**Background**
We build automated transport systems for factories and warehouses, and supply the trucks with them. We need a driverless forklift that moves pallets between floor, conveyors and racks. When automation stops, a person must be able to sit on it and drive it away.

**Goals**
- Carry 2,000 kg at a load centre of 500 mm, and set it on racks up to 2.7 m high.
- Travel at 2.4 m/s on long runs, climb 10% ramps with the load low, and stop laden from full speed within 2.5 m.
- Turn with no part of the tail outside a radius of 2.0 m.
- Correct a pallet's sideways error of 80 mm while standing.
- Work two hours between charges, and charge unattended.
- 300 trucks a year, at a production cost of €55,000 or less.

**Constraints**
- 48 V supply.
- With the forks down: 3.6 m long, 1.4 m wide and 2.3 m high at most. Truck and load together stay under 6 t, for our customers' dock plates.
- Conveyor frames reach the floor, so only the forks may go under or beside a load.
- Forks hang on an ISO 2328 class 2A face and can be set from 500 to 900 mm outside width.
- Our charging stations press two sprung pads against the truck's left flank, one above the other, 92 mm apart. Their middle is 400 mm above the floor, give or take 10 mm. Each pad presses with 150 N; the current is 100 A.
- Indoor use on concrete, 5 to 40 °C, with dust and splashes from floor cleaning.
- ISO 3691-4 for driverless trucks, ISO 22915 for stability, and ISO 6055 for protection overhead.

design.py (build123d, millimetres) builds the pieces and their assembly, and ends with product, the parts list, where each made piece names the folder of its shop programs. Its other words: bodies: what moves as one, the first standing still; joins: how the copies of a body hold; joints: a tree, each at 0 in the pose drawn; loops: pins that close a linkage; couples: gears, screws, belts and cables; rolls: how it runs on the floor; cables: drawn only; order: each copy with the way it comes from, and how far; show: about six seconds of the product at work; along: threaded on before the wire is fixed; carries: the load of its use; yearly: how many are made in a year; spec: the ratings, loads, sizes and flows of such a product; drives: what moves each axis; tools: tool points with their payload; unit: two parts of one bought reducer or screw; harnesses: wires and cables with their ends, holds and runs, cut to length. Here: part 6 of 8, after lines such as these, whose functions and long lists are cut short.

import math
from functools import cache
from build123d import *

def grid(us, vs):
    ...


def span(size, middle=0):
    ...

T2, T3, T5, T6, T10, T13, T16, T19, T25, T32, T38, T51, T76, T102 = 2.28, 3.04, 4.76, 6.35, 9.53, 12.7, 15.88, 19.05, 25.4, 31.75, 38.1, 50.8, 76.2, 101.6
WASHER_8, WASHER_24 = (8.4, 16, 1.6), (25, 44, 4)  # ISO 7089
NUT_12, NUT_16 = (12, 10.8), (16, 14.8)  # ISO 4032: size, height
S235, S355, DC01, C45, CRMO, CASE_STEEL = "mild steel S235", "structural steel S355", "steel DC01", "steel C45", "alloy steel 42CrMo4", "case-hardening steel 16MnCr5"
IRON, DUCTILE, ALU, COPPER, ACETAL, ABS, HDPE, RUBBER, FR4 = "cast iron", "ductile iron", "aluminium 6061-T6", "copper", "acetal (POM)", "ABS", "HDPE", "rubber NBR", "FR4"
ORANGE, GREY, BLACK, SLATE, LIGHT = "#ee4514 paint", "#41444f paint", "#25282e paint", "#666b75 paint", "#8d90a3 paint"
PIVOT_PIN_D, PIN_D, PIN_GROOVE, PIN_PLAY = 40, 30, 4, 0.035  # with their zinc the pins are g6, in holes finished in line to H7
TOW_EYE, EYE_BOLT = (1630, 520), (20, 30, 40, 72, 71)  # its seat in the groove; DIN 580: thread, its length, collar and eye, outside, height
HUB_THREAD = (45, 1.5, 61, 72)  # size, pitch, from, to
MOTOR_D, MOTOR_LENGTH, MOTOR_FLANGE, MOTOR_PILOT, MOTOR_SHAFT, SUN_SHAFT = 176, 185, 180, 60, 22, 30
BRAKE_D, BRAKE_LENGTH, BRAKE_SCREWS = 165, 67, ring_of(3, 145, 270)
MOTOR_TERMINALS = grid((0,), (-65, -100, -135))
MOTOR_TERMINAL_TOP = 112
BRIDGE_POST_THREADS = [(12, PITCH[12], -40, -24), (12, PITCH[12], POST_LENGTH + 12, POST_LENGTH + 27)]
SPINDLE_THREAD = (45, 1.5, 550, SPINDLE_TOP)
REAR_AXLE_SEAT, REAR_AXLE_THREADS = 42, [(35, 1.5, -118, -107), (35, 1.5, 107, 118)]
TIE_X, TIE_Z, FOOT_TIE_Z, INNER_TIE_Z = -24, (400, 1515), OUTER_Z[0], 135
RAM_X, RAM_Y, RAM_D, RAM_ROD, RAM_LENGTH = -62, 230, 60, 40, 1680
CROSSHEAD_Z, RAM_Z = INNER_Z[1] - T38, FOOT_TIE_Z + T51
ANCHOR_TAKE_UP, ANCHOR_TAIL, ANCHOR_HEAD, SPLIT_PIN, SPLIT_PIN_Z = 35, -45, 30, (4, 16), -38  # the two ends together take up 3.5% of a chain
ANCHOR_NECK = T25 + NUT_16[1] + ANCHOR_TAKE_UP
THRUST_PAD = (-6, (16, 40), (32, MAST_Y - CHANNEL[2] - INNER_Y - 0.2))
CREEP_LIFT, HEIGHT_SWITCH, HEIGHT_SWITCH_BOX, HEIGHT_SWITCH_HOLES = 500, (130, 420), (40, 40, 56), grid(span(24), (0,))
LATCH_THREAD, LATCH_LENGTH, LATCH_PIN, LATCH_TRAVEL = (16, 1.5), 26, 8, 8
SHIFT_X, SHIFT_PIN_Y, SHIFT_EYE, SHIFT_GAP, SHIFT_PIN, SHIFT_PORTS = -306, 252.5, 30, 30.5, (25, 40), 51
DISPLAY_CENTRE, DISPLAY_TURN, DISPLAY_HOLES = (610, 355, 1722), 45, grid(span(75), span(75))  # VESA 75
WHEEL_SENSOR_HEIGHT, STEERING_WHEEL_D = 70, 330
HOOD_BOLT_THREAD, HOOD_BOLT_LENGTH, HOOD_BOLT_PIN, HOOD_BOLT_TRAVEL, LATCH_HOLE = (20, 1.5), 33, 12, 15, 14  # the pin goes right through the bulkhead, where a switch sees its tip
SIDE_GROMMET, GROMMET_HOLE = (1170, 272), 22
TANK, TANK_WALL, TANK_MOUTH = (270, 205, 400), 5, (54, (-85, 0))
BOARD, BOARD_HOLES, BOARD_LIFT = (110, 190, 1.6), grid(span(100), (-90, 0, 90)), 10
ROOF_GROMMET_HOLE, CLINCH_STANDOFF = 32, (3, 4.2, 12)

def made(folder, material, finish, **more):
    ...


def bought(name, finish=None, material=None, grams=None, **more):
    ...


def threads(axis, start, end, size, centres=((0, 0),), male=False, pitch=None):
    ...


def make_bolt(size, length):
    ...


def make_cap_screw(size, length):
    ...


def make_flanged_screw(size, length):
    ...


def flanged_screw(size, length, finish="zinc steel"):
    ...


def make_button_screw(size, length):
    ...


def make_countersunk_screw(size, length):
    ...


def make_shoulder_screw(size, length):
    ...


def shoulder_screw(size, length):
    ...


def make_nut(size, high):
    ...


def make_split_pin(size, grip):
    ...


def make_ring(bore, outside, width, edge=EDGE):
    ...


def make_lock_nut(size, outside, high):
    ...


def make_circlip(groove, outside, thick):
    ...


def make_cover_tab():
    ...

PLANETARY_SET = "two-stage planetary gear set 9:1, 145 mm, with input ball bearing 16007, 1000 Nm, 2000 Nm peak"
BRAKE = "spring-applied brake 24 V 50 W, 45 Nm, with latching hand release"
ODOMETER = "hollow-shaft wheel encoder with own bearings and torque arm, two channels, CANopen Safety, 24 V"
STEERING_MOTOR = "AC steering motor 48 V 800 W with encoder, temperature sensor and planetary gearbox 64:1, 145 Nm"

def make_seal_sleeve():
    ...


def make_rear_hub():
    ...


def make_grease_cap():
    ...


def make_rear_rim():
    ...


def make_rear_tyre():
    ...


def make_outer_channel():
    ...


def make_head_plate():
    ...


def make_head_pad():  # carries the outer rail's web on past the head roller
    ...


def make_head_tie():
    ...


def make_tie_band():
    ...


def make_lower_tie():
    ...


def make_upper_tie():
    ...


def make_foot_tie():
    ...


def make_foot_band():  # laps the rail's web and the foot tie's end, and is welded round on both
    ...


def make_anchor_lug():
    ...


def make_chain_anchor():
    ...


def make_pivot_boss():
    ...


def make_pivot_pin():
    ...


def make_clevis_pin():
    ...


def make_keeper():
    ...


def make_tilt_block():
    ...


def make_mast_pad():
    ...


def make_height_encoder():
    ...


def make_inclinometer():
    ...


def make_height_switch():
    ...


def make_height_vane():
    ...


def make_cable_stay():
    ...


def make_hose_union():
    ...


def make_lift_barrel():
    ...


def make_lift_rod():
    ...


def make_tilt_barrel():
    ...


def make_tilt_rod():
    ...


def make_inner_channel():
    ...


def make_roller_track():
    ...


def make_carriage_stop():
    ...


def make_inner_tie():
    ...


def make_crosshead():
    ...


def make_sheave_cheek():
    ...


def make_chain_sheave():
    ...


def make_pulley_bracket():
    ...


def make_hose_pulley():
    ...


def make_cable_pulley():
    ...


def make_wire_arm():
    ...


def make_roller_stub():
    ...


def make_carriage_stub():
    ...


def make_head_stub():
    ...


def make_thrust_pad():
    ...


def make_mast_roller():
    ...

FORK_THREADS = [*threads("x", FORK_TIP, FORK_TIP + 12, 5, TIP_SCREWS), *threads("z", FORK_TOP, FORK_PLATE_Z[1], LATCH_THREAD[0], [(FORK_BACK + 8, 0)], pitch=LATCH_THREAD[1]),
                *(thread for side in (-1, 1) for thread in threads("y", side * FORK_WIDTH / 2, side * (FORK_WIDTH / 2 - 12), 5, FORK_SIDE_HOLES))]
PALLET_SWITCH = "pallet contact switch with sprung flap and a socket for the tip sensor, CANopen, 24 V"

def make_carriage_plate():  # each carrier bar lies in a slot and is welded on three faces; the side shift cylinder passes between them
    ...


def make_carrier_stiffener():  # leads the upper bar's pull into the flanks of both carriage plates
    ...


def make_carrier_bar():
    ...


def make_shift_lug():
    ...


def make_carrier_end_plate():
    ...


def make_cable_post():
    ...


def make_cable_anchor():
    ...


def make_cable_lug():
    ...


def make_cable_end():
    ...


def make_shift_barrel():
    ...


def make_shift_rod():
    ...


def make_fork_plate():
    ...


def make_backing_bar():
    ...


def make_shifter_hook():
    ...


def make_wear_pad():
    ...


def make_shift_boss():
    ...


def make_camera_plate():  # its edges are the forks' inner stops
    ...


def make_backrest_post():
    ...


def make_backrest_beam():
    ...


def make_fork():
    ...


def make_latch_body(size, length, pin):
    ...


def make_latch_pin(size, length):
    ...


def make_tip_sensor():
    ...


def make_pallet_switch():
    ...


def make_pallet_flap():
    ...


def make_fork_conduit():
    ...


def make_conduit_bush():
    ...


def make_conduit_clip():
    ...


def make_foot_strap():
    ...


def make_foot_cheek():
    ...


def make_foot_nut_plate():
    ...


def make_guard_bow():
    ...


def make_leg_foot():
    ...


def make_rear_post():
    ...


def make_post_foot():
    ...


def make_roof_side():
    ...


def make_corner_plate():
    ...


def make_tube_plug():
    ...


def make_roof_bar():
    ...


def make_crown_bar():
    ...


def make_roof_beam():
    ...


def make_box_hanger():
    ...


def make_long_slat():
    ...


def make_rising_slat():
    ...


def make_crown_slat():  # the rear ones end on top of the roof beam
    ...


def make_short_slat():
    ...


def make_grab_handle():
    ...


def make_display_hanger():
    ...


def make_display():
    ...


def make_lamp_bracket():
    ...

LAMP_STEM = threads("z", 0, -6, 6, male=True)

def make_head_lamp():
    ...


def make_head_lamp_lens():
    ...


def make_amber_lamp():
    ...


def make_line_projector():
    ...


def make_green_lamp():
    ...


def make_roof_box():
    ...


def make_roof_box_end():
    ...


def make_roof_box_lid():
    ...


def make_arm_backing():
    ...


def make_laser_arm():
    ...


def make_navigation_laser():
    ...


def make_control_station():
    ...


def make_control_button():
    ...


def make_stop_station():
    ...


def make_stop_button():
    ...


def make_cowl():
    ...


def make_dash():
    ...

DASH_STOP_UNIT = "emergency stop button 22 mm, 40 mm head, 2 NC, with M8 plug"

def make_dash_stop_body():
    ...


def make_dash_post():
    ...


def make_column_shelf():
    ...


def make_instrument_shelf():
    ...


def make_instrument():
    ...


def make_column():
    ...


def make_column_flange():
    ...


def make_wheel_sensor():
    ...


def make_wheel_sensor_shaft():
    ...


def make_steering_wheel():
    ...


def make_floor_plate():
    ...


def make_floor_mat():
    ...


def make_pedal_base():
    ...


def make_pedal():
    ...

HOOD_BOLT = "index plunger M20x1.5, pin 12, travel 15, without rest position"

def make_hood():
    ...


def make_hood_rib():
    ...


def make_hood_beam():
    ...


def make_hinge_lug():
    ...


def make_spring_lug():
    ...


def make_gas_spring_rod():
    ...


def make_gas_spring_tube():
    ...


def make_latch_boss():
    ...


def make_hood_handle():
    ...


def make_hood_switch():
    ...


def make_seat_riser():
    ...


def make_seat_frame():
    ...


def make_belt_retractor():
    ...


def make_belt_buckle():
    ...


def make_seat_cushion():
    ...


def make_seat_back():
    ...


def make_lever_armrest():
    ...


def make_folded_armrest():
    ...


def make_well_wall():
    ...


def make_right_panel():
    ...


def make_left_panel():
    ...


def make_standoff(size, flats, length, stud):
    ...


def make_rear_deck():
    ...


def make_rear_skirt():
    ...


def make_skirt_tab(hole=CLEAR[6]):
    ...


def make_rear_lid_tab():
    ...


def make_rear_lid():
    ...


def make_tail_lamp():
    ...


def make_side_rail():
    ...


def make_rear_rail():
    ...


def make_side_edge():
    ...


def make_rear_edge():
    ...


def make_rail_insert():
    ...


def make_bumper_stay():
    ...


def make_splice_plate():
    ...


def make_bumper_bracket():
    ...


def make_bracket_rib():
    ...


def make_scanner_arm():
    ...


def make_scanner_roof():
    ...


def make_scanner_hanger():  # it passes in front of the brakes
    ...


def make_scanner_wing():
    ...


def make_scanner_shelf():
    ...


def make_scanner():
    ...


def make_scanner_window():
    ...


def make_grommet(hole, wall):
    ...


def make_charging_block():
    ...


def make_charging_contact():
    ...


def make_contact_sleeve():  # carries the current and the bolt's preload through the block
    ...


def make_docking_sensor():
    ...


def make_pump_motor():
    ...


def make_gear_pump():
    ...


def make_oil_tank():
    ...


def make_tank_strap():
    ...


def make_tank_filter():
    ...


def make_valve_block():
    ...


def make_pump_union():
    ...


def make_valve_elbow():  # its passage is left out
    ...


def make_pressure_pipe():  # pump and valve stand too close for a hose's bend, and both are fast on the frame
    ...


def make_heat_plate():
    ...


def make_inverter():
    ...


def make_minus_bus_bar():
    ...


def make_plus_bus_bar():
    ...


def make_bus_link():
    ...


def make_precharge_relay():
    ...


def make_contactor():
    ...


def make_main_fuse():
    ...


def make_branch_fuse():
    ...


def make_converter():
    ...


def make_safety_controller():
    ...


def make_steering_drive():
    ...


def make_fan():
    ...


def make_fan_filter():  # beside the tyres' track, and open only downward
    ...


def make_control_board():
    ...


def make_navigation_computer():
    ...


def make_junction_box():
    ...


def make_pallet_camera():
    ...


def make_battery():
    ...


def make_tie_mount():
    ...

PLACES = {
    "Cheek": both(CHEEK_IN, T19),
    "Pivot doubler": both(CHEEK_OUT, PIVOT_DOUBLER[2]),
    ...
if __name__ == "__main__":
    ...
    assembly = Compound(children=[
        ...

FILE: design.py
        *[at * make_lock_nut(35, 52, 8) for at in PLACES["Rear nut"]],  # Rear nut
        *[at * make_seal_sleeve() for at in PLACES["Seal sleeve"]],  # Seal sleeve
        *[at * make_rear_hub() for at in PLACES["Rear hub"]],  # Rear hub
        *[at * make_grease_cap() for at in PLACES["Grease cap"]],  # Grease cap
        *[at * make_rear_rim() for at in PLACES["Rear rim"]],  # Rear rim
        *[at * make_bolt(12, 25) for at in PLACES["Rear wheel bolt"]],  # Rear wheel bolt
        *[at * make_rear_tyre() for at in PLACES["Rear tyre"]],  # Rear tyre
        *[at * make_outer_channel() for at in PLACES["Outer channel"]],  # Outer channel
        *[at * make_head_plate() for at in PLACES["Head plate"]],  # Head plate
        *[at * make_head_pad() for at in PLACES["Head pad"]],  # Head pad
        *[at * make_head_tie() for at in PLACES["Head tie"]],  # Head tie
        *[at * make_tie_band() for at in PLACES["Tie band"]],  # Tie band
        *[at * make_lower_tie() for at in PLACES["Lower tie"]],  # Lower tie
        *[at * make_upper_tie() for at in PLACES["Upper tie"]],  # Upper tie
        *[at * make_ring(*WASHER_8, 0.1) for at in PLACES["Tie washer"]],  # Tie washer
        *[at * make_bolt(8, 30) for at in PLACES["Tie bolt"]],  # Tie bolt
        *[at * make_foot_tie() for at in PLACES["Foot tie"]],  # Foot tie
        *[at * make_foot_band() for at in PLACES["Foot band"]],  # Foot band
        *[at * make_anchor_lug() for at in PLACES["Anchor lug"]],  # Anchor lug
        *[at * make_chain_anchor() for at in PLACES["Chain anchor"]],  # Chain anchor
        *[at * make_nut(*NUT_16) for at in PLACES["Anchor nut"]],  # Anchor nut
        *[at * make_nut(*NUT_16) for at in PLACES["Anchor lock nut"]],  # Anchor lock nut
        *[at * make_split_pin(*SPLIT_PIN) for at in PLACES["Anchor split pin"]],  # Anchor split pin
        *[at * make_pivot_boss() for at in PLACES["Pivot boss"]],  # Pivot boss
        *[at * make_ring(PIVOT_PIN_D, 44, 30) for at in PLACES["Pivot bush"]],  # Pivot bush
        *[at * make_pivot_pin() for at in PLACES["Pivot pin"]],  # Pivot pin
        *[at * make_clevis_pin() for at in PLACES["Clevis pin"]],  # Clevis pin
        *[at * make_keeper() for at in PLACES["Keeper"]],  # Keeper
        *[at * make_cap_screw(6, 16) for at in PLACES["Keeper screw"]],  # Keeper screw
        *[at * make_tilt_block() for at in PLACES["Tilt block"]],  # Tilt block
        *[at * make_mast_pad() for at in PLACES["Mast pad"]],  # Mast pad
        *[at * make_height_encoder() for at in PLACES["Height encoder"]],  # Height encoder
        *[at * make_cap_screw(6, 80) for at in PLACES["Height encoder screw"]],  # Height encoder screw
        *[at * make_inclinometer() for at in PLACES["Inclinometer"]],  # Inclinometer
        *[at * make_cap_screw(6, 16) for at in PLACES["Inclinometer screw"]],  # Inclinometer screw
        *[at * make_height_switch() for at in PLACES["Height switch"]],  # Height switch
        *[at * make_cable_stay() for at in PLACES["Cable stay"]],  # Cable stay
        *[at * make_hose_union() for at in PLACES["Hose union"]],  # Hose union
        *[at * make_lift_barrel() for at in PLACES["Lift barrel"]],  # Lift barrel
        *[at * make_lift_rod() for at in PLACES["Lift rod"]],  # Lift rod
        *[at * make_bolt(16, 60) for at in PLACES["Rod bolt"]],  # Rod bolt
        *[at * make_tilt_barrel() for at in PLACES["Tilt barrel"]],  # Tilt barrel
        *[at * make_tilt_rod() for at in PLACES["Tilt rod"]],  # Tilt rod
        *[at * make_inner_channel() for at in PLACES["Inner channel"]],  # Inner channel
        *[at * make_roller_track() for at in PLACES["Roller track"]],  # Roller track
        *[at * make_carriage_stop() for at in PLACES["Carriage stop"]],  # Carriage stop
        *[at * make_inner_tie() for at in PLACES["Inner tie"]],  # Inner tie
        *[at * make_height_vane() for at in PLACES["Height vane"]],  # Height vane
        *[at * make_crosshead() for at in PLACES["Crosshead"]],  # Crosshead
        *[at * make_sheave_cheek() for at in PLACES["Sheave cheek"]],  # Sheave cheek
        *[at * make_chain_sheave() for at in PLACES["Chain sheave"]],  # Chain sheave
        *[at * make_pulley_bracket() for at in PLACES["Pulley bracket"]],  # Pulley bracket
        *[at * make_hose_pulley() for at in PLACES["Hose pulley"]],  # Hose pulley
        *[at * make_shoulder_screw(12, 40) for at in PLACES["Pulley screw"]],  # Pulley screw
        *[at * make_cable_pulley() for at in PLACES["Cable pulley"]],  # Cable pulley
        *[at * make_shoulder_screw(12, 50) for at in PLACES["Cable pulley screw"]],  # Cable pulley screw
        *[at * make_wire_arm() for at in PLACES["Wire arm"]],  # Wire arm
        *[at * make_cap_screw(6, 16) for at in PLACES["Wire arm screw"]],  # Wire arm screw
        *[at * make_roller_stub() for at in PLACES["Roller stub"]],  # Roller stub
        *[at * make_carriage_stub() for at in PLACES["Carriage stub"]],  # Carriage stub
        *[at * make_head_stub() for at in PLACES["Head stub"]],  # Head stub
        *[at * make_button_screw(8, 20) for at in PLACES["Head stub screw"]],  # Head stub screw
        *[at * make_circlip(37.5, 48, 1.75) for at in PLACES["Roller circlip"]],  # Roller circlip
        *[at * make_mast_roller() for at in PLACES["Mast roller"]],  # Mast roller
        *[at * make_thrust_pad() for at in PLACES["Thrust pad"]],  # Thrust pad
        *[at * make_carriage_plate() for at in PLACES["Carriage plate"]],  # Carriage plate
        *[at * make_carrier_bar() for at in PLACES["Carrier bar"]],  # Carrier bar
        *[at * make_carrier_stiffener() for at in PLACES["Carrier stiffener"]],  # Carrier stiffener
        *[at * make_shift_lug() for at in PLACES["Shift lug"]],  # Shift lug
        *[at * make_carrier_end_plate() for at in PLACES["Carrier end plate"]],  # Carrier end plate
        *[at * make_bolt(10, 30) for at in PLACES["End plate bolt"]],  # End plate bolt
        *[at * make_cable_post() for at in PLACES["Cable post"]],  # Cable post
        *[at * make_cable_anchor() for at in PLACES["Cable anchor"]],  # Cable anchor
        *[at * make_cable_lug() for at in PLACES["Cable lug"]],  # Cable lug
        *[at * make_cable_end() for at in PLACES["Cable end"]],  # Cable end
        *[at * make_shift_barrel() for at in PLACES["Shift barrel"]],  # Shift barrel
        *[at * make_shift_rod() for at in PLACES["Shift rod"]],  # Shift rod
        *[at * make_shoulder_screw(*SHIFT_PIN) for at in PLACES["Shift pin"]],  # Shift pin
        *[at * make_fork_plate() for at in PLACES["Fork plate"]],  # Fork plate
        *[at * make_backing_bar() for at in PLACES["Backing bar"]],  # Backing bar
        *[at * make_shifter_hook() for at in PLACES["Shifter hook"]],  # Shifter hook
        *[at * make_wear_pad() for at in PLACES["Wear pad"]],  # Wear pad
        *[at * make_button_screw(6, 25) for at in PLACES["Pad screw"]],  # Pad screw
        *[at * make_shift_boss() for at in PLACES["Shift boss"]],  # Shift boss
        *[at * make_camera_plate() for at in PLACES["Camera plate"]],  # Camera plate
        *[at * make_backrest_post() for at in PLACES["Backrest post"]],  # Backrest post
        *[at * make_bolt(12, 30) for at in PLACES["Backrest bolt"]],  # Backrest bolt
        *[at * make_backrest_beam() for at in PLACES["Backrest beam"]],  # Backrest beam
        *[at * make_fork() for at in PLACES["Fork"]],  # Fork
        *[at * make_latch_body(LATCH_THREAD[0], LATCH_LENGTH, LATCH_PIN) for at in PLACES["Latch body"]],  # Latch body
        *[at * make_latch_pin(LATCH_PIN, LATCH_LENGTH + LATCH_TRAVEL) for at in PLACES["Latch pin"]],  # Latch pin
        *[at * make_tip_sensor() for at in PLACES["Tip sensor"]],  # Tip sensor
        *[at * make_cap_screw(5, 16) for at in PLACES["Tip screw"]],  # Tip screw
        *[at * make_pallet_switch() for at in PLACES["Pallet switch"]],  # Pallet switch
        *[at * make_pallet_flap() for at in PLACES["Pallet flap"]],  # Pallet flap
        *[at * make_button_screw(5, 25) for at in PLACES["Switch screw"]],  # Switch screw
        *[at * make_fork_conduit() for at in PLACES["Fork conduit"]],  # Fork conduit
        *[at * make_conduit_bush() for at in PLACES["Conduit bush"]],  # Conduit bush
        *[at * make_conduit_clip() for at in PLACES["Conduit clip"]],  # Conduit clip
        *[at * make_button_screw(5, 10) for at in PLACES["Clip screw"]],  # Clip screw
        *[at * make_foot_strap() for at in PLACES["Foot strap"]],  # Foot strap
        *[at * make_foot_cheek() for at in PLACES["Foot cheek"]],  # Foot cheek
        *[at * make_foot_nut_plate() for at in PLACES["Foot nut plate"]],  # Foot nut plate
        *[at * make_guard_bow() for at in PLACES["Guard bow"]],  # Guard bow
        *[at * make_leg_foot() for at in PLACES["Leg foot"]],  # Leg foot
        *[at * make_bolt(12, 30) for at in PLACES["Leg bolt"]],  # Leg bolt
        *[at * make_rear_post() for at in PLACES["Rear post"]],  # Rear post
        *[at * make_post_foot() for at in PLACES["Post foot"]],  # Post foot
        *[at * make_bolt(12, 30) for at in PLACES["Post bolt"]],  # Post bolt
        *[at * make_roof_side() for at in PLACES["Roof side"]],  # Roof side
        *[at * make_corner_plate() for at in PLACES["Corner plate"]],  # Corner plate
        *[at * make_tube_plug() for at in PLACES["Tube plug"]],  # Tube plug
        *[at * make_roof_bar() for at in PLACES["Roof bar"]],  # Roof bar
        *[at * make_crown_bar() for at in PLACES["Crown bar"]],  # Crown bar
        *[at * make_roof_beam() for at in PLACES["Roof beam"]],  # Roof beam
        *[at * make_box_hanger() for at in PLACES["Box hanger"]],  # Box hanger
        *[at * make_long_slat() for at in PLACES["Long slat"]],  # Long slat
        *[at * make_short_slat() for at in PLACES["Short slat"]],  # Short slat
        *[at * make_rising_slat() for at in PLACES["Rising slat"]],  # Rising slat
        *[at * make_crown_slat() for at in PLACES["Crown slat"]],  # Crown slat
        *[at * make_grab_handle() for at in PLACES["Grab handle"]],  # Grab handle
        *[at * make_display_hanger() for at in PLACES["Display hanger"]],  # Display hanger
        *[at * make_display() for at in PLACES["Display"]],  # Display
        *[at * make_cap_screw(4, 16) for at in PLACES["Display screw"]],  # Display screw
        *[at * make_lamp_bracket() for at in PLACES["Lamp bracket"]],  # Lamp bracket
        *[at * make_button_screw(6, 16) for at in PLACES["Lamp screw"]],  # Lamp screw
        *[at * make_head_lamp() for at in PLACES["Head lamp"]],  # Head lamp
        *[at * make_head_lamp_lens() for at in PLACES["Head lamp lens"]],  # Head lamp lens
        *[at * make_amber_lamp() for at in PLACES["Amber lamp"]],  # Amber lamp
        *[at * make_line_projector() for at in PLACES["Line projector"]],  # Line projector
        *[at * make_green_lamp() for at in PLACES["Green lamp"]],  # Green lamp
        *[at * make_roof_box() for at in PLACES["Roof box"]],  # Roof box
        *[at * make_bolt(8, 12) for at in PLACES["Roof box bolt"]],  # Roof box bolt
        *[at * make_roof_box_end() for at in PLACES["Roof box end"]],  # Roof box end
        *[at * make_cover_tab() for at in PLACES["Lid tab"]],  # Lid tab
        *[at * make_roof_box_lid() for at in PLACES["Roof box lid"]],  # Roof box lid
        *[at * make_button_screw(6, 12) for at in PLACES["Roof lid screw"]],  # Roof lid screw
        *[at * make_arm_backing() for at in PLACES["Arm backing"]],  # Arm backing
        *[at * make_laser_arm() for at in PLACES["Laser arm"]],  # Laser arm
        *[at * make_cap_screw(6, 16) for at in PLACES["Laser arm screw"]],  # Laser arm screw
        *[at * make_navigation_laser() for at in PLACES["Navigation laser"]],  # Navigation laser
        *[at * make_cap_screw(6, 16) for at in PLACES["Laser screw"]],  # Laser screw
        *[at * make_control_station() for at in PLACES["Control station"]],  # Control station
        *[at * make_cap_screw(5, 12) for at in PLACES["Station screw"]],  # Station screw
        *[at * make_stop_button() for at in PLACES["Control stop button"]],  # Control stop button
        *[at * make_control_button() for at in PLACES["Control button"]],  # Control button
        *[at * make_stop_station() for at in PLACES["Stop station"]],  # Stop station
        *[at * make_stop_button() for at in PLACES["Stop button"]],  # Stop button
        *[at * make_cowl() for at in PLACES["Cowl"]],  # Cowl
        *[at * make_button_screw(6, 20) for at in PLACES["Cowl screw"]],  # Cowl screw
        *[at * make_dash() for at in PLACES["Dash"]],  # Dash
        *[at * make_flanged_screw(6, 12) for at in PLACES["Dash screw"]],  # Dash screw
        *[at * make_dash_stop_body() for at in PLACES["Dash stop body"]],  # Dash stop body
        *[at * make_stop_button() for at in PLACES["Dash stop button"]],  # Dash stop button
        *[at * make_ring(22, 29, 6) for at in PLACES["Dash stop nut"]],  # Dash stop nut
        *[at * make_dash_post() for at in PLACES["Dash post"]],  # Dash post
        *[at * make_column_shelf() for at in PLACES["Column shelf"]],  # Column shelf
        *[at * make_button_screw(8, 16) for at in PLACES["Shelf screw"]],  # Shelf screw
        *[at * make_instrument_shelf() for at in PLACES["Instrument shelf"]],  # Instrument shelf
        *[at * make_instrument() for at in PLACES["Instrument"]],  # Instrument
        *[at * make_cap_screw(5, 12) for at in PLACES["Instrument screw"]],  # Instrument screw
        *[at * make_column() for at in PLACES["Column"]],  # Column
        *[at * make_column_flange() for at in PLACES["Column flange"]],  # Column flange
        *[at * make_wheel_sensor() for at in PLACES["Wheel sensor"]],  # Wheel sensor
        *[at * make_cap_screw(6, 20) for at in PLACES["Wheel sensor screw"]],  # Wheel sensor screw
        *[at * make_wheel_sensor_shaft() for at in PLACES["Wheel sensor shaft"]],  # Wheel sensor shaft
        *[at * make_nut(*NUT_12) for at in PLACES["Wheel nut"]],  # Wheel nut
        *[at * make_steering_wheel() for at in PLACES["Steering wheel"]],  # Steering wheel
        *[at * make_floor_plate() for at in PLACES["Floor plate"]],  # Floor plate
        *[at * make_button_screw(6, 16) for at in PLACES["Floor screw"]],  # Floor screw
        *[at * make_floor_mat() for at in PLACES["Floor mat"]],  # Floor mat
        *[at * make_pedal_base() for at in PLACES["Pedal base"]],  # Pedal base
        *[at * make_button_screw(6, 12) for at in PLACES["Pedal screw"]],  # Pedal screw
        *[at * make_pedal() for at in PLACES["Pedal"]],  # Pedal
        *[at * make_hood() for at in PLACES["Hood"]],  # Hood
        *[at * make_hood_rib() for at in PLACES["Hood rib"]],  # Hood rib
        *[at * make_hood_beam() for at in PLACES["Hood beam"]],  # Hood beam
        *[at * make_shoulder_screw(12, 16) for at in PLACES["Hinge screw"]],  # Hinge screw
        *[at * make_hinge_lug() for at in PLACES["Hinge lug"]],  # Hinge lug
        *[at * make_spring_lug() for at in PLACES["Spring lug"]],  # Spring lug
        *[at * make_gas_spring_rod() for at in PLACES["Gas spring rod"]],  # Gas spring rod
        *[at * make_shoulder_screw(8, 12) for at in PLACES["Spring screw"]],  # Spring screw
        *[at * make_gas_spring_tube() for at in PLACES["Gas spring tube"]],  # Gas spring tube
        *[at * make_latch_boss() for at in PLACES["Latch boss"]],  # Latch boss
        *[at * make_latch_body(HOOD_BOLT_THREAD[0], HOOD_BOLT_LENGTH, HOOD_BOLT_PIN) for at in PLACES["Hood latch body"]],  # Hood latch body
        *[at * make_latch_pin(HOOD_BOLT_PIN, HOOD_BOLT_LENGTH + HOOD_BOLT_TRAVEL) for at in PLACES["Hood latch pin"]],  # Hood latch pin
        *[at * make_hood_handle() for at in PLACES["Hood handle"]],  # Hood handle
        *[at * make_hood_switch() for at in PLACES["Hood switch"]],  # Hood switch
        *[at * make_seat_riser() for at in PLACES["Seat riser"]],  # Seat riser
        *[at * make_seat_frame() for at in PLACES["Seat frame"]],  # Seat frame
        *[at * make_bolt(8, 16) for at in PLACES["Seat bolt"]],  # Seat bolt
        *[at * make_seat_cushion() for at in PLACES["Seat cushion"]],  # Seat cushion
        *[at * make_seat_back() for at in PLACES["Seat back"]],  # Seat back
        *[at * make_lever_armrest() for at in PLACES["Lever armrest"]],  # Lever armrest
        *[at * make_folded_armrest() for at in PLACES["Folded armrest"]],  # Folded armrest
        *[at * make_belt_retractor() for at in PLACES["Belt retractor"]],  # Belt retractor
        *[at * make_belt_buckle() for at in PLACES["Belt buckle"]],  # Belt buckle
        *[at * make_well_wall() for at in PLACES["Well wall"]],  # Well wall
        *[at * make_button_screw(6, 16) for at in PLACES["Well screw"]],  # Well screw
        *[at * make_right_panel() for at in PLACES["Right panel"]],  # Right panel
        *[at * make_left_panel() for at in PLACES["Left panel"]],  # Left panel
        *[at * make_flanged_screw(5, 12) for at in PLACES["Panel screw"]],  # Panel screw
        *[at * make_standoff(5, 10, 32, 6) for at in PLACES["Panel standoff"]],  # Panel standoff
        *[at * make_rear_deck() for at in PLACES["Rear deck"]],  # Rear deck
        *[at * make_button_screw(6, 16) for at in PLACES["Rear deck screw"]],  # Rear deck screw
        *[at * make_rear_skirt() for at in PLACES["Rear skirt"]],  # Rear skirt
        *[at * make_skirt_tab() for at in PLACES["Skirt tab"]],  # Skirt tab
        *[at * make_cap_screw(6, 16) for at in PLACES["Skirt screw"]],  # Skirt screw
        *[at * make_rear_lid_tab() for at in PLACES["Rear lid tab"]],  # Rear lid tab
        *[at * make_standoff(6, 10, 37, 8) for at in PLACES["Rear lid standoff"]],  # Rear lid standoff
        *[at * make_rear_lid() for at in PLACES["Rear lid"]],  # Rear lid
        *[at * make_flanged_screw(6, 12) for at in PLACES["Rear lid screw"]],  # Rear lid screw
        *[at * make_tail_lamp() for at in PLACES["Tail lamp"]],  # Tail lamp
        *[at * make_nut(16, 8) for at in PLACES["Tail lamp nut"]],  # Tail lamp nut
        *[at * make_side_rail() for at in PLACES["Side rail"]],  # Side rail
        *[at * make_rear_rail() for at in PLACES["Rear rail"]],  # Rear rail
        *[at * make_side_edge() for at in PLACES["Side edge"]],  # Side edge
        *[at * make_rear_edge() for at in PLACES["Rear edge"]],  # Rear edge
        *[at * make_rail_insert() for at in PLACES["Rail insert"]],  # Rail insert
        *[at * make_bumper_stay() for at in PLACES["Bumper stay"]],  # Bumper stay
        *[at * make_bolt(10, 40) for at in PLACES["Stay bolt"]],  # Stay bolt
        *[at * make_splice_plate() for at in PLACES["Splice plate"]],  # Splice plate
        *[at * make_button_screw(6, 16) for at in PLACES["Splice screw"]],  # Splice screw
        *[at * make_bumper_bracket() for at in PLACES["Bumper bracket"]],  # Bumper bracket
        *[at * make_bolt(8, 20) for at in PLACES["Bumper bolt"]],  # Bumper bolt
        *[at * make_bracket_rib() for at in PLACES["Bracket rib"]],  # Bracket rib
        *[at * make_scanner_arm() for at in PLACES["Scanner arm"]],  # Scanner arm
        *[at * make_scanner_roof() for at in PLACES["Scanner roof"]],  # Scanner roof
        *[at * make_scanner_hanger() for at in PLACES["Scanner hanger"]],  # Scanner hanger
        *[at * make_scanner_wing() for at in PLACES["Scanner wing"]],  # Scanner wing
        *[at * make_scanner_shelf() for at in PLACES["Scanner shelf"]],  # Scanner shelf
        *[at * make_button_screw(6, 16) for at in PLACES["Scanner screw"]],  # Scanner screw
        *[at * make_scanner() for at in PLACES["Scanner"]],  # Scanner
        *[at * make_scanner_window() for at in PLACES["Scanner window"]],  # Scanner window
        *[at * make_grommet(GROMMET_HOLE, T19) for at in PLACES["Side grommet"]],  # Side grommet
        *[at * make_grommet(ROOF_GROMMET_HOLE, T3) for at in PLACES["Hood grommet"]],  # Hood grommet
        *[at * make_grommet(ROOF_GROMMET_HOLE, T3) for at in PLACES["Roof grommet"]],  # Roof grommet
        *[at * make_charging_block() for at in PLACES["Charging block"]],  # Charging block
        *[at * make_flanged_screw(8, 35) for at in PLACES["Block screw"]],  # Block screw
        *[at * make_charging_contact() for at in PLACES["Charging contact"]],  # Charging contact
        *[at * make_countersunk_screw(5, 25) for at in PLACES["Contact screw"]],  # Contact screw
        *[at * make_contact_sleeve() for at in PLACES["Contact sleeve"]],  # Contact sleeve
        *[at * make_bolt(8, 25) for at in PLACES["Contact bolt"]],  # Contact bolt
        *[at * make_docking_sensor() for at in PLACES["Docking sensor"]],  # Docking sensor
        *[at * make_pump_motor() for at in PLACES["Pump motor"]],  # Pump motor
        *[at * make_cap_screw(10, 25) for at in PLACES["Pump motor screw"]],  # Pump motor screw
        *[at * make_gear_pump() for at in PLACES["Gear pump"]],  # Gear pump
        *[at * make_cap_screw(10, 30) for at in PLACES["Pump screw"]],  # Pump screw
        *[at * make_oil_tank() for at in PLACES["Oil tank"]],  # Oil tank
        *[at * make_tank_strap() for at in PLACES["Tank strap"]],  # Tank strap
        *[at * make_cap_screw(8, 12) for at in PLACES["Strap screw"]],  # Strap screw
        *[at * make_grommet(TANK_MOUTH[0], TANK_WALL) for at in PLACES["Tank seal"]],  # Tank seal
        *[at * make_tank_filter() for at in PLACES["Tank filter"]],  # Tank filter
        *[at * make_valve_block() for at in PLACES["Valve block"]],  # Valve block
        *[at * make_cap_screw(8, 70) for at in PLACES["Valve screw"]],  # Valve screw
        *[at * make_pump_union() for at in PLACES["Pump union"]],  # Pump union
        *[at * make_valve_elbow() for at in PLACES["Valve elbow"]],  # Valve elbow
        *[at * make_pressure_pipe() for at in PLACES["Pressure pipe"]],  # Pressure pipe
        *[at * make_heat_plate() for at in PLACES["Heat plate"]],  # Heat plate
        *[at * make_cap_screw(8, 25) for at in PLACES["Heat plate screw"]],  # Heat plate screw
        *[at * make_inverter() for at in PLACES["Inverter"]],  # Inverter
        *[at * make_cap_screw(6, 16) for at in PLACES["Unit screw"]],  # Unit screw
        *[at * make_bolt(8, 16) for at in PLACES["Terminal bolt"]],  # Terminal bolt
        *[at * make_bolt(8, 12) for at in PLACES["Motor terminal bolt"]],  # Motor terminal bolt
        *[at * make_minus_bus_bar() for at in PLACES["Minus bus bar"]],  # Minus bus bar
        *[at * make_plus_bus_bar() for at in PLACES["Plus bus bar"]],  # Plus bus bar
        *[at * make_bus_link() for at in PLACES["Bus link"]],  # Bus link
        *[at * make_bolt(8, 20) for at in PLACES["Bus bolt"]],  # Bus bolt
        *[at * make_contactor() for at in PLACES["Contactor"]],  # Contactor
        *[at * make_precharge_relay() for at in PLACES["Precharge relay"]],  # Precharge relay
        *[at * make_main_fuse() for at in PLACES["Main fuse"]],  # Main fuse
        *[at * make_branch_fuse() for at in PLACES["Converter fuse"]],  # Converter fuse
        *[at * make_branch_fuse() for at in PLACES["Steering fuse"]],  # Steering fuse
        *[at * make_branch_fuse() for at in PLACES["Charging fuse"]],  # Charging fuse
        *[at * make_converter() for at in PLACES["Converter"]],  # Converter
        *[at * make_safety_controller() for at in PLACES["Safety controller"]],  # Safety controller
        *[at * make_steering_drive() for at in PLACES["Steering drive"]],  # Steering drive
        *[at * make_cap_screw(6, 20) for at in PLACES["Rear unit screw"]],  # Rear unit screw
        *[at * make_fan() for at in PLACES["Fan"]],  # Fan
        *[at * make_cap_screw(4, 35) for at in PLACES["Fan screw"]],  # Fan screw
        *[at * make_fan_filter() for at in PLACES["Fan filter"]],  # Fan filter
        *[at * make_cap_screw(4, 40) for at in PLACES["Filter screw"]],  # Filter screw
        *[at * make_control_board() for at in PLACES["Control board"]],  # Control board
        *[at * make_standoff(3, 5.5, BOARD_LIFT, 6) for at in PLACES["Board standoff"]],  # Board standoff
        *[at * make_ring(*CLINCH_STANDOFF, 0.05) for at in PLACES["Clinch standoff"]],  # Clinch standoff
        *[at * make_cap_screw(3, 6) for at in PLACES["Board screw"]],  # Board screw
        *[at * make_navigation_computer() for at in PLACES["Navigation computer"]],  # Navigation computer
        *[at * make_button_screw(5, 12) for at in PLACES["Computer screw"]],  # Computer screw
        *[at * make_nut(5, 4.7) for at in PLACES["Computer nut"]],  # Computer nut
        *[at * make_junction_box() for at in PLACES["Junction box"]],  # Junction box
        *[at * make_cap_screw(5, 30) for at in PLACES["Junction screw"]],  # Junction screw
        *[at * make_pallet_camera() for at in PLACES["Pallet camera"]],  # Pallet camera
        *[at * make_cap_screw(5, 12) for at in PLACES["Camera screw"]],  # Camera screw
        *[at * make_battery() for at in PLACES["Battery"]],  # Battery
        *[at * make_cap_screw(12, 30) for at in PLACES["Battery screw"]],  # Battery screw
        *[at * make_tie_mount() for at in PLACES["Tie mount"]],  # Tie mount
    ])

PIECES = {
    "Cheek": made("cheek", S355, ORANGE),
    "Pivot doubler": made("pivot_doubler", S355, ORANGE),
    "Left side plate": made("left_side_plate", S355, ORANGE),
    "Right side plate": made("right_side_plate", S355, ORANGE),
    "Hatch": made("hatch", S355, ORANGE),
    "Hatch screw": bought("ISO7380 M8x30"),
    "Hatch bar": made("hatch_bar", S235, ORANGE),
    "Front bulkhead": made("front_bulkhead", S355, SLATE),
    "Rear bulkhead": made("rear_bulkhead", S355, ORANGE),
    "Well floor": made("well_floor", S355, ORANGE),
    "Belly plate": made("belly_plate", S355, ORANGE),
    "Cross beam": made("cross_beam", S355, ORANGE),
    "Valve shelf": made("valve_shelf", S355, ORANGE),
    "Battery rail": made("battery_rail", S355, ORANGE),
    "Fender": made("fender", S235, ORANGE),
    "Blanking screw": bought("ISO7380 M6x10", "zinc steel"),
    "Cover tab": made("cover_tab", S235, ORANGE),
    "Wheel cover": made("wheel_cover", S235, GREY),
    "Cover screw": bought("ISO7380 M6x16", "blackened steel"),
    "Step": made("step", S235, SLATE),
    "Step skirt": made("step_skirt", S235, GREY),
    "Tilt spacer": made("tilt_spacer", S355, BLACK),
    "Tilt lug": made("tilt_lug", S355, BLACK),
    "Steering deck": made("steering_deck", S355, ORANGE),
    "Deck gusset": made("deck_gusset", S355, ORANGE),
    "Counterweight": made("counterweight", IRON, ORANGE),
    "Weight washer": bought("ISO7089 M24"),
    "Weight bolt": bought("ISO4017 M24x60"),

    "Shell bolt": bought("ISO4017 M16x50"),
    "Jack screw": bought("ISO4017 M16x70"),
    "Tow eye": bought("eye bolt DIN 580 M20, 1,200 kg", "zinc steel", "steel", 450, threads=threads("z", 0, -EYE_BOLT[1], EYE_BOLT[0], male=True)),
    "Weight ledge": made("weight_ledge", S355, ORANGE),
    "Lower slab": made("lower_slab", S235, BLACK),
    "Middle slab": made("middle_slab", S235, BLACK),
    "Upper slab": made("upper_slab", S235, BLACK),
    "Hub housing": made("hub_housing", DUCTILE, BLACK),
    "Flange bolt": bought("ISO4017 M16x40"),
    "Hub shaft": made("hub_shaft", CRMO, "steel", threads=threads("z", *HUB_THREAD[2:], HUB_THREAD[0], male=True, pitch=HUB_THREAD[1])),
    "Hub bearing cup": bought("taper roller bearing 30210, 50 x 90 x 21.75", "ground steel", "bearing steel 100Cr6", 178),
    "Hub bearing cone": bought("taper roller bearing 30210, 50 x 90 x 21.75", "ground steel", "bearing steel 100Cr6", 362),
    "Hub seal": bought("rotary shaft seal 70 x 90 x 10, type A", "black rubber", RUBBER, 45),
    "Hub nut": bought("slotted lock nut KM9 M45x1.5 with locking insert", "steel", "steel", 120, threads=threads("z", 0, 10, 45, pitch=1.5)),
    "Planetary ring": bought(PLANETARY_SET, "steel", "steel", 2450),
    "Ring screw": bought("ISO4026 M10x16"),
    "Planetary carrier": bought(PLANETARY_SET, "steel", "steel", 3900),
    "Planetary sun": bought(PLANETARY_SET, "steel", "steel", 670),
    "Input bearing outer ring": bought(PLANETARY_SET, "ground steel", "bearing steel 100Cr6", 65),
    "Input bearing inner ring": bought(PLANETARY_SET, "ground steel", "bearing steel 100Cr6", 45),
    "Plate bearing outer ring": bought("ball bearing 16005, 25 x 47 x 8", "ground steel", "bearing steel 100Cr6", 35),
    "Plate bearing inner ring": bought("ball bearing 16005, 25 x 47 x 8", "ground steel", "bearing steel 100Cr6", 25),
    "Sun circlip": bought("external circlip DIN 471 30 x 1.5", "blackened steel", "spring steel", flexible=True),
    "Gear wheel": made("gear_wheel", CASE_STEEL, "steel"),
    "Drive pinion": made("drive_pinion", CASE_STEEL, "steel"),
    "Gear case": made("gear_case", IRON, BLACK),
    "Case screw": bought("ISO10642 M8x35"),
    "Oil plug": bought("magnetic oil plug M10 with seal", "zinc steel", "steel", threads=threads("z", 0, -12, 10, male=True)),
    "Breather": bought("filler plug M10 with breather valve and seal", "brass", "brass", threads=threads("z", 0, -12, 10, male=True)),
    "Motor plate": made("motor_plate", S355, BLACK),
    "Plate dowel": bought("dowel pin ISO 8734 6 m6 x 20", "ground steel", "hardened steel", 4),
    "Plate screw": bought("ISO10642 M8x25"),
    "Drive motor": bought("AC traction motor 48 V 5 kW, 33 Nm, with encoder and temperature sensor", BLACK, "steel and copper", 21000, threads=threads("z", -MOTOR_LENGTH, 16 - MOTOR_LENGTH, 8, BRAKE_SCREWS) + threads("y", MOTOR_TERMINAL_TOP, MOTOR_TERMINAL_TOP - 16, 8, MOTOR_TERMINALS)),
    "Motor screw": bought("ISO4762 M10x25"),
    "Drive rotor": bought("AC traction motor 48 V 5 kW, 33 Nm, with encoder and temperature sensor", "steel", "steel", 8000),
    "Pinion key": bought("parallel key DIN 6885 A 6 x 6 x 22", "steel", C45),
    "Pinion circlip": bought("external circlip DIN 471 22 x 1.2", "blackened steel", "spring steel", flexible=True),
    "Brake": bought(BRAKE, "zinc steel", "steel", 6500),
    "Brake screw": bought("ISO4017 M8x80"),
    "Brake disc": bought(BRAKE, "dark grey plastic", "friction lining on aluminium", 240),
    "Front rim": bought("wheel with solid tyre 200/50-10", BLACK, "steel", 10500),
    "Wheel bolt": bought("ISO4017 M16x30"),
    "Front tyre": bought("wheel with solid tyre 200/50-10", "black rubber", "rubber NR", 22000),
    "Odometer": bought(ODOMETER, "black plastic", "aluminium", 240),
    "Odometer sleeve": bought(ODOMETER, "stainless steel", "stainless steel", 70),
    "Lock screw": bought("ISO4762 M8x25"),
    "Torque plate": made("torque_plate", S235, "zinc steel"),
    "Torque pin": bought("dowel pin ISO 8734 8 m6 x 24", "ground steel", "hardened steel", 9),
    "Odometer screw": bought("ISO7380 M6x12", "zinc steel"),
    "Encoder magnet": bought("encoder magnet in M8 screw holder", "stainless steel", "stainless steel", 12, threads=threads("z", 0, -10, 8, male=True)),
    "Knuckle": made("knuckle", S355, BLACK),
    "Spindle": made("spindle", CRMO, "steel", threads=threads("z", *SPINDLE_THREAD[2:], SPINDLE_THREAD[0], male=True, pitch=SPINDLE_THREAD[1])),
    "Spindle bearing cup": bought("taper roller bearing 30210, 50 x 90 x 21.75", "ground steel", "bearing steel 100Cr6", 178),
    "Spindle bearing cone": bought("taper roller bearing 30210, 50 x 90 x 21.75", "ground steel", "bearing steel 100Cr6", 362),
    "Spindle seal": bought("rotary shaft seal 70 x 90 x 10, type A", "black rubber", RUBBER, 45),
    "Spindle nut": bought("slotted lock nut KM9 M45x1.5 with locking insert", "steel", "steel", 120, threads=threads("z", 0, 10, 45, pitch=1.5)),
    "Steering housing": made("steering_housing", DUCTILE, BLACK),
    "Housing screw": bought("ISO4762 M12x45"),
    "Steering gear": made("steering_gear", C45, "steel"),
    "Stop screw": bought("ISO4762 M16x25"),
    "Steering pinion": made("steering_pinion", CASE_STEEL, "steel"),
    "Bridge post": made("bridge_post", C45, "zinc steel", threads=[t for size, _, *zs in BRIDGE_POST_THREADS for t in threads("z", *zs, size, male=True)]),
    "Steering bridge": made("steering_bridge", S355, BLACK),
    "Bridge nut": bought("ISO4032 M12"),
    "Steering stop": made("steering_stop", S355, BLACK),
    "Steering motor": bought(STEERING_MOTOR, BLACK, "steel and copper", 13000),
    "Steering motor screw": bought("ISO4762 M8x25"),
    "Steering motor shaft": bought(STEERING_MOTOR, "steel", "steel", 700),
    "Steering key": bought("parallel key DIN 6885 A 8 x 7 x 45", "steel", C45),
    "Steering circlip": bought("external circlip DIN 471 25 x 1.2", "blackened steel", "spring steel", flexible=True),
    "Angle sensor": bought("absolute magnetic angle sensor, two channels, PL d, CANopen Safety, 24 V", "black plastic", "aluminium", 150),
    "Angle sensor screw": bought("ISO4762 M5x16"),
    "Rear axle": made("rear_axle", CRMO, "steel", threads=[t for size, pitch, *zs in REAR_AXLE_THREADS for t in threads("z", *zs, size, male=True, pitch=pitch)]),
    "Rear bearing cup": bought("taper roller bearing 30208, 40 x 80 x 19.75", "ground steel", "bearing steel 100Cr6", 140),
    "Rear bearing cone": bought("taper roller bearing 30208, 40 x 80 x 19.75", "ground steel", "bearing steel 100Cr6", 280),
    "Rear seal": bought("rotary shaft seal 60 x 80 x 8, type A", "black rubber", RUBBER, 30),
    "Rear nut": bought("slotted lock nut KM7 M35x1.5 with locking insert", "steel", "steel", 65, threads=threads("z", 0, 8, 35, pitch=1.5)),
    "Seal sleeve": made("seal_sleeve", C45, "steel"),
    "Rear hub": made("rear_hub", DUCTILE, BLACK),
    "Grease cap": bought("hub cap 80 mm, rubber on a steel cup", "black rubber", RUBBER, 70),
    "Rear rim": bought("wheel with solid tyre 15 x 4.5-8", BLACK, "steel", 4800),
    "Rear wheel bolt": bought("ISO4017 M12x25"),
    "Rear tyre": bought("wheel with solid tyre 15 x 4.5-8", "black rubber", "rubber NR", 9000),
    "Outer channel": made("outer_channel", S355, BLACK),
    "Head plate": made("head_plate", S355, BLACK),
    "Head pad": made("head_pad", S355, BLACK),
    "Head tie": made("head_tie", S355, BLACK),
    "Tie band": made("tie_band", S355, BLACK),
    "Lower tie": made("lower_tie", S355, BLACK),
    "Upper tie": made("upper_tie", S355, BLACK),
    "Tie washer": bought("ISO7089 M8"),
    "Tie bolt": bought("ISO4017 M8x30"),
    "Foot tie": made("foot_tie", S355, BLACK),
    "Foot band": made("foot_band", S355, BLACK),
    "Anchor lug": made("anchor_lug", S355, BLACK),
    "Chain anchor": bought("leaf chain anchor bolt M16 x 120 for BL634, drilled for a split pin", "blackened steel", "steel", 330, threads=threads("z", ANCHOR_TAIL, ANCHOR_NECK, 16, male=True)),
    "Anchor nut": bought("ISO4032 M16"),
    "Anchor lock nut": bought("ISO4032 M16"),
    "Anchor split pin": bought("split pin ISO 1234 4 x 28", "zinc steel", "steel", 3, set=True),
    "Pivot boss": made("pivot_boss", S355, BLACK),
    "Pivot bush": bought("wrapped bronze bush with graphite 40 x 44 x 30", "bronze", "bronze"),
    "Pivot pin": made("pivot_pin", CRMO, "zinc steel"),
    "Clevis pin": made("clevis_pin", CRMO, "zinc steel"),
    "Keeper": made("keeper", S235, "zinc steel"),
    "Keeper screw": bought("ISO4762 M6x16"),
    "Tilt block": made("tilt_block", S355, BLACK),
    "Mast pad": made("mast_pad", S355, BLACK),
    "Height encoder": bought("absolute draw-wire encoder 3 m, two channels, with wire-break detection, PL d, CANopen Safety, 24 V", GREY, "aluminium", 1300),
    "Height encoder screw": bought("ISO4762 M6x80", "zinc steel"),
    "Inclinometer": bought("inclinometer, two channels, PL d, CANopen Safety, 24 V", "black plastic", "aluminium", 200),
    "Inclinometer screw": bought("ISO4762 M6x16"),
    "Height switch": bought("inductive safety switch 40 x 40, range 15, two outputs, PL d, 24 V", "yellow paint", "zinc", 220, threads=threads("z", 0, 12, 5, HEIGHT_SWITCH_HOLES)),
    "Cable stay": made("cable_stay", S235, BLACK),
    "Hose union": bought("twin bulkhead hose union DN6", "zinc steel", "steel", 600, threads=threads("x", 0, -12, 8, grid(span(44), (0,)))),
    "Lift barrel": bought("single-acting lift cylinder 50/40 x 1500 with burst valve, 180 bar", BLACK, "steel", 13000, threads=threads("x", TIE_X - RAM_X, TIE_X - RAM_X - 10, 8, [(0, TIE_Z[1] + T38 - RAM_Z)])),
    "Lift rod": bought("single-acting lift cylinder 50/40 x 1500 with burst valve, 180 bar", "chrome", "steel, hard chromed", 17000, threads=threads("z", CROSSHEAD_Z - RAM_Z, CROSSHEAD_Z - RAM_Z - 30, 16)),
    "Rod bolt": bought("ISO4017 M16x60"),
    "Tilt barrel": bought("hydraulic cylinder 63/35 x 80, eye ends for 30 mm pins, 180 bar", BLACK, "steel", 4800),
    "Tilt rod": bought("hydraulic cylinder 63/35 x 80, eye ends for 30 mm pins, 180 bar", "chrome", "steel, hard chromed", 3000),
    "Inner channel": made("inner_channel", S355, BLACK),
    "Roller track": made("roller_track", S355, BLACK),
    "Carriage stop": made("carriage_stop", S355, BLACK),
    "Inner tie": made("inner_tie", S355, BLACK),
    "Height vane": made("height_vane", S235, BLACK),
    "Crosshead": made("crosshead", S355, BLACK),
    "Sheave cheek": made("sheave_cheek", S355, BLACK),
    "Chain sheave": bought("leaf chain sheave for BL634 with sealed ball bearing, 30 x 120 x 37", "steel", "bearing steel 100Cr6", 1850),
    "Pulley bracket": made("pulley_bracket", S355, BLACK),
    "Hose pulley": bought("twin hose pulley with ball bearing, 12 x 120 x 39", "black plastic", "PA6", 380),
    "Pulley screw": shoulder_screw(12, 40),
    "Cable pulley": bought("cable pulley with ball bearing, 12 x 120 x 14, long hub", "black plastic", "PA6", 190),
    "Cable pulley screw": shoulder_screw(12, 50),
    "Wire arm": made("wire_arm", S355, BLACK),
    "Wire arm screw": bought("ISO4762 M6x16"),
    "Roller stub": made("roller_stub", S355, "steel"),
    "Carriage stub": made("carriage_stub", S355, "steel"),
    "Head stub": made("head_stub", C45, "blackened steel"),
    "Head stub screw": bought("ISO7380 M8x20", "blackened steel"),
    "Roller circlip": bought("external circlip DIN 471 40 x 1.75", "blackened steel", "spring steel", flexible=True),
    "Mast roller": bought("sealed mast roller bearing 40 x 88.4 x 40", "ground steel", "bearing steel 100Cr6", 1250),
    "Thrust pad": bought("bronze mast thrust pad 32 mm on M16 stem, with hexagon socket and locking patch", "bronze", "bronze", 90, threads=threads("z", THRUST_PAD[1][1], THRUST_PAD[0], 16, male=True)),
    "Carriage plate": made("carriage_plate", S355, BLACK),
    "Carrier bar": made("carrier_bar", S355, BLACK),
    "Carrier stiffener": made("carrier_stiffener", S355, BLACK),
    "Shift lug": made("shift_lug", S355, BLACK),
    "Carrier end plate": made("carrier_end_plate", S355, GREY),
    "End plate bolt": bought("ISO4017 M10x30", "blackened steel"),
    "Cable post": made("cable_post", S355, BLACK),
    "Cable anchor": made("cable_anchor", S235, BLACK),
    "Cable lug": made("cable_lug", S235, BLACK),
    "Cable end": bought("moulded M12 bulkhead socket of the reeling cable", "black plastic", "brass and TPU", 40, threads=threads("z", 0, T10, 16, male=True)),
    "Shift barrel": bought("hydraulic cylinder 50/30 x 200 with position sensor, eye ends for 25 mm pins, 180 bar", BLACK, "steel", 4000),
    "Shift rod": bought("hydraulic cylinder 50/30 x 200 with position sensor, eye ends for 25 mm pins, 180 bar", "chrome", "steel, hard chromed", 2700),
    "Shift pin": shoulder_screw(*SHIFT_PIN),
    "Fork plate": made("fork_plate", S355, BLACK),
    "Backing bar": made("backing_bar", S355, BLACK),
    "Shifter hook": made("shifter_hook", S355, BLACK),
    "Wear pad": made("wear_pad", ACETAL, "white plastic"),
    "Pad screw": bought("ISO7380 M6x25"),
    "Shift boss": made("shift_boss", S355, BLACK),
    "Camera plate": made("camera_plate", S235, BLACK),
    "Backrest post": made("backrest_post", S355, GREY),
    "Backrest bolt": bought("ISO4017 M12x30", "zinc steel"),
    "Backrest beam": made("backrest_beam", S235, LIGHT),
    "Fork": bought("forged fork 1040 x 100 x 40, ISO 2328 class 2A, 1250 kg at 500, tempered and proof-tested to ISO 2330, tapped for sensors", GREY, "boron steel, tempered", 45500, threads=FORK_THREADS),
    "Latch body": bought("index plunger M16x1.5, pin 8, travel 8, with rest position", "zinc steel", "steel", 35, threads=threads("z", 0, -LATCH_LENGTH, LATCH_THREAD[0], male=True, pitch=LATCH_THREAD[1])),
    "Latch pin": bought("index plunger M16x1.5, pin 8, travel 8, with rest position", "black plastic", "steel", 35),
    "Tip sensor": bought("fork tip sensor, photoelectric with contact nose, CANopen, 24 V", "black plastic", "aluminium", 380),
    "Tip screw": bought("ISO4762 M5x16"),
    "Pallet switch": bought(PALLET_SWITCH, "black plastic", "aluminium", 90),
    "Pallet flap": bought(PALLET_SWITCH, "zinc steel", "steel", 90),
    "Switch screw": bought("ISO7380 M5x25"),
    "Fork conduit": made("fork_conduit", S235, "zinc steel"),
    "Conduit bush": bought("conduit end bush for 6 mm cable", "black rubber", "EPDM rubber", 1),
    "Conduit clip": bought("P-clip 12.7 mm, steel", "zinc steel", "steel", 8),
    "Clip screw": bought("ISO7380 M5x10"),
    "Foot strap": made("foot_strap", S235, GREY),
    "Foot cheek": made("foot_cheek", S235, GREY),
    "Foot nut plate": made("foot_nut_plate", S235, GREY),
    "Guard bow": made("guard_bow", S235, BLACK),
    "Leg foot": made("leg_foot", S235, BLACK),
    "Leg bolt": bought("ISO4017 M12x30"),
    "Rear post": made("rear_post", S235, BLACK),
    "Post foot": made("post_foot", S235, BLACK),
    "Post bolt": bought("ISO4017 M12x30"),
    "Roof side": made("roof_side", S235, BLACK),
    "Corner plate": made("corner_plate", S235, BLACK),
    "Tube plug": bought("ribbed tube plug 63.5 x 38.1", "black plastic", "LDPE", 14),
    "Roof bar": made("roof_bar", S235, BLACK),
    "Crown bar": made("crown_bar", S355, BLACK),
    "Roof beam": made("roof_beam", S235, BLACK),
    "Box hanger": made("box_hanger", S355, BLACK),
    "Long slat": made("long_slat", S235, BLACK),
    "Short slat": made("short_slat", S235, BLACK),
    "Rising slat": made("rising_slat", S235, BLACK),
    "Crown slat": made("crown_slat", S235, BLACK),
    "Grab handle": made("grab_handle", S235, BLACK),
    "Display hanger": made("display_hanger", S235, BLACK),
    "Display": bought("touch display 10 inch, 24 V 12 W", GREY, "aluminium", 1900, threads=threads("z", 0, 9, 4, DISPLAY_HOLES)),
    "Display screw": bought("ISO4762 M4x16"),
    "Lamp bracket": made("lamp_bracket", S235, BLACK),
    "Lamp screw": bought("ISO7380 M6x16", "zinc steel"),
    "Head lamp": bought("LED head lamp 24 V 12 W", "black plastic", "aluminium", 380, threads=LAMP_STEM),
    "Head lamp lens": bought("LED head lamp 24 V 12 W", "white plastic", "PC", 40),
    "Amber lamp": bought("LED turn lamp, amber, 24 V 4 W", "#f07a28 plastic", "PC", 160, threads=LAMP_STEM),
    "Line projector": bought("LED warning line lamp, blue, 24 V 10 W", SLATE, "aluminium", 450, threads=LAMP_STEM),
    "Green lamp": bought("LED signal lamp, green, 24 V 4 W", "#35f070 plastic", "PC", 130, threads=threads("z", 0, -9, 8, male=True)),
    "Roof box": made("roof_box", S235, BLACK),
    "Roof box bolt": bought("ISO4017 M8x12"),
    "Roof box end": made("roof_box_end", S235, BLACK),
    "Lid tab": {"folder": "cover_tab", "material": S235, "finish": BLACK},
    "Roof box lid": made("roof_box_lid", S235, BLACK),
    "Roof lid screw": bought("ISO7380 M6x12"),
    "Arm backing": made("arm_backing", S235, BLACK),
    "Laser arm": made("laser_arm", S235, BLACK),
    "Laser arm screw": bought("ISO4762 M6x16"),
    "Navigation laser": bought("3D laser scanner, 16 lines, Ethernet, 24 V 10 W", "black plastic", "aluminium", 900, threads=threads("z", 0, 12, 6, grid((0,), span(60)))),
    "Laser screw": bought("ISO4762 M6x16"),
    "Control station": bought("control station with emergency stop 2 NC, mode key switch and reset button", "#dfe3ee plastic", "PC", 650),
    "Station screw": bought("ISO4762 M5x12"),
    "Control stop button": bought("control station with emergency stop 2 NC, mode key switch and reset button", "red plastic", "PA6", 30),
    "Control button": bought("control station with emergency stop 2 NC, mode key switch and reset button", "black plastic", "PA6", 15),
    "Stop station": bought("emergency stop station, 40 mm head, 2 NC", "yellow plastic", "PC", 220),
    "Stop button": bought("emergency stop station, 40 mm head, 2 NC", "red plastic", "PA6", 30),
    "Cowl": made("cowl", S235, SLATE),
    "Cowl screw": bought("ISO7380 M6x20"),
    "Dash": made("dash", ABS, "#34363e plastic"),
    "Dash screw": flanged_screw(6, 12, "blackened steel"),
    "Dash stop body": bought(DASH_STOP_UNIT, "yellow plastic", "PA6", 40, threads=threads("z", 0, -13, 22, male=True, pitch=1.5)),
    "Dash stop button": bought(DASH_STOP_UNIT, "red plastic", "PA6", 14),
    "Dash stop nut": bought(DASH_STOP_UNIT, "grey plastic", "PA6", 4, threads=threads("z", 0, 6, 22, pitch=1.5)),
    "Dash post": made("dash_post", ALU, "aluminium"),
    "Column shelf": made("column_shelf", S355, SLATE),
    "Shelf screw": bought("ISO7380 M8x16"),
    "Instrument shelf": made("instrument_shelf", S235, SLATE),
    "Instrument": bought("forklift instrument with key switch and sounder, CANopen, 24 V", "black plastic", ABS, 520),
    "Instrument screw": bought("ISO4762 M5x12"),
    "Column": made("column", S235, BLACK),
    "Column flange": made("column_flange", S235, BLACK),
    "Wheel sensor": bought("steer-by-wire sensor with friction brake, CANopen, 24 V", "black plastic", "aluminium", 1100),
    "Wheel sensor screw": bought("ISO4762 M6x20"),
    "Wheel sensor shaft": bought("steer-by-wire sensor with friction brake, CANopen, 24 V", "steel", "steel", 250, threads=threads("z", WHEEL_SENSOR_HEIGHT + 22, WHEEL_SENSOR_HEIGHT + 40, 12, male=True)),
    "Wheel nut": bought("ISO4032 M12"),
    "Steering wheel": bought("steering wheel 330 mm with spinner knob", "black plastic", "polyurethane on steel", 1300),
    "Floor plate": made("floor_plate", S235, SLATE),
    "Floor screw": bought("ISO7380 M6x16"),
    "Floor mat": made("floor_mat", RUBBER, "#8a8d96 rubber"),
    "Pedal base": bought("electronic floor pedal with return spring, CANopen, 24 V", "black plastic", "PA6-GF30", 400),
    "Pedal screw": bought("ISO7380 M6x12"),
    "Pedal": bought("electronic floor pedal with return spring, CANopen, 24 V", "black rubber", "PA6-GF30", 250),
    "Hood": made("hood", DC01, SLATE),
    "Hood rib": made("hood_rib", S235, SLATE),
    "Hood beam": made("hood_beam", S235, SLATE),
    "Hinge screw": shoulder_screw(12, 16),
    "Hinge lug": made("hinge_lug", S235, ORANGE),
    "Spring lug": made("spring_lug", S235, ORANGE),
    "Gas spring rod": bought("gas spring with eyes 10/22, stroke 200, length 504, 600 N", "chrome", "steel", 150),
    "Spring screw": shoulder_screw(8, 12),
    "Gas spring tube": bought("gas spring with eyes 10/22, stroke 200, length 504, 600 N", BLACK, "steel", 260),
    "Latch boss": made("latch_boss", S235, SLATE),
    "Hood latch body": bought(HOOD_BOLT, "zinc steel", "steel", 70, threads=threads("z", 0, -HOOD_BOLT_LENGTH, HOOD_BOLT_THREAD[0], male=True, pitch=HOOD_BOLT_THREAD[1])),
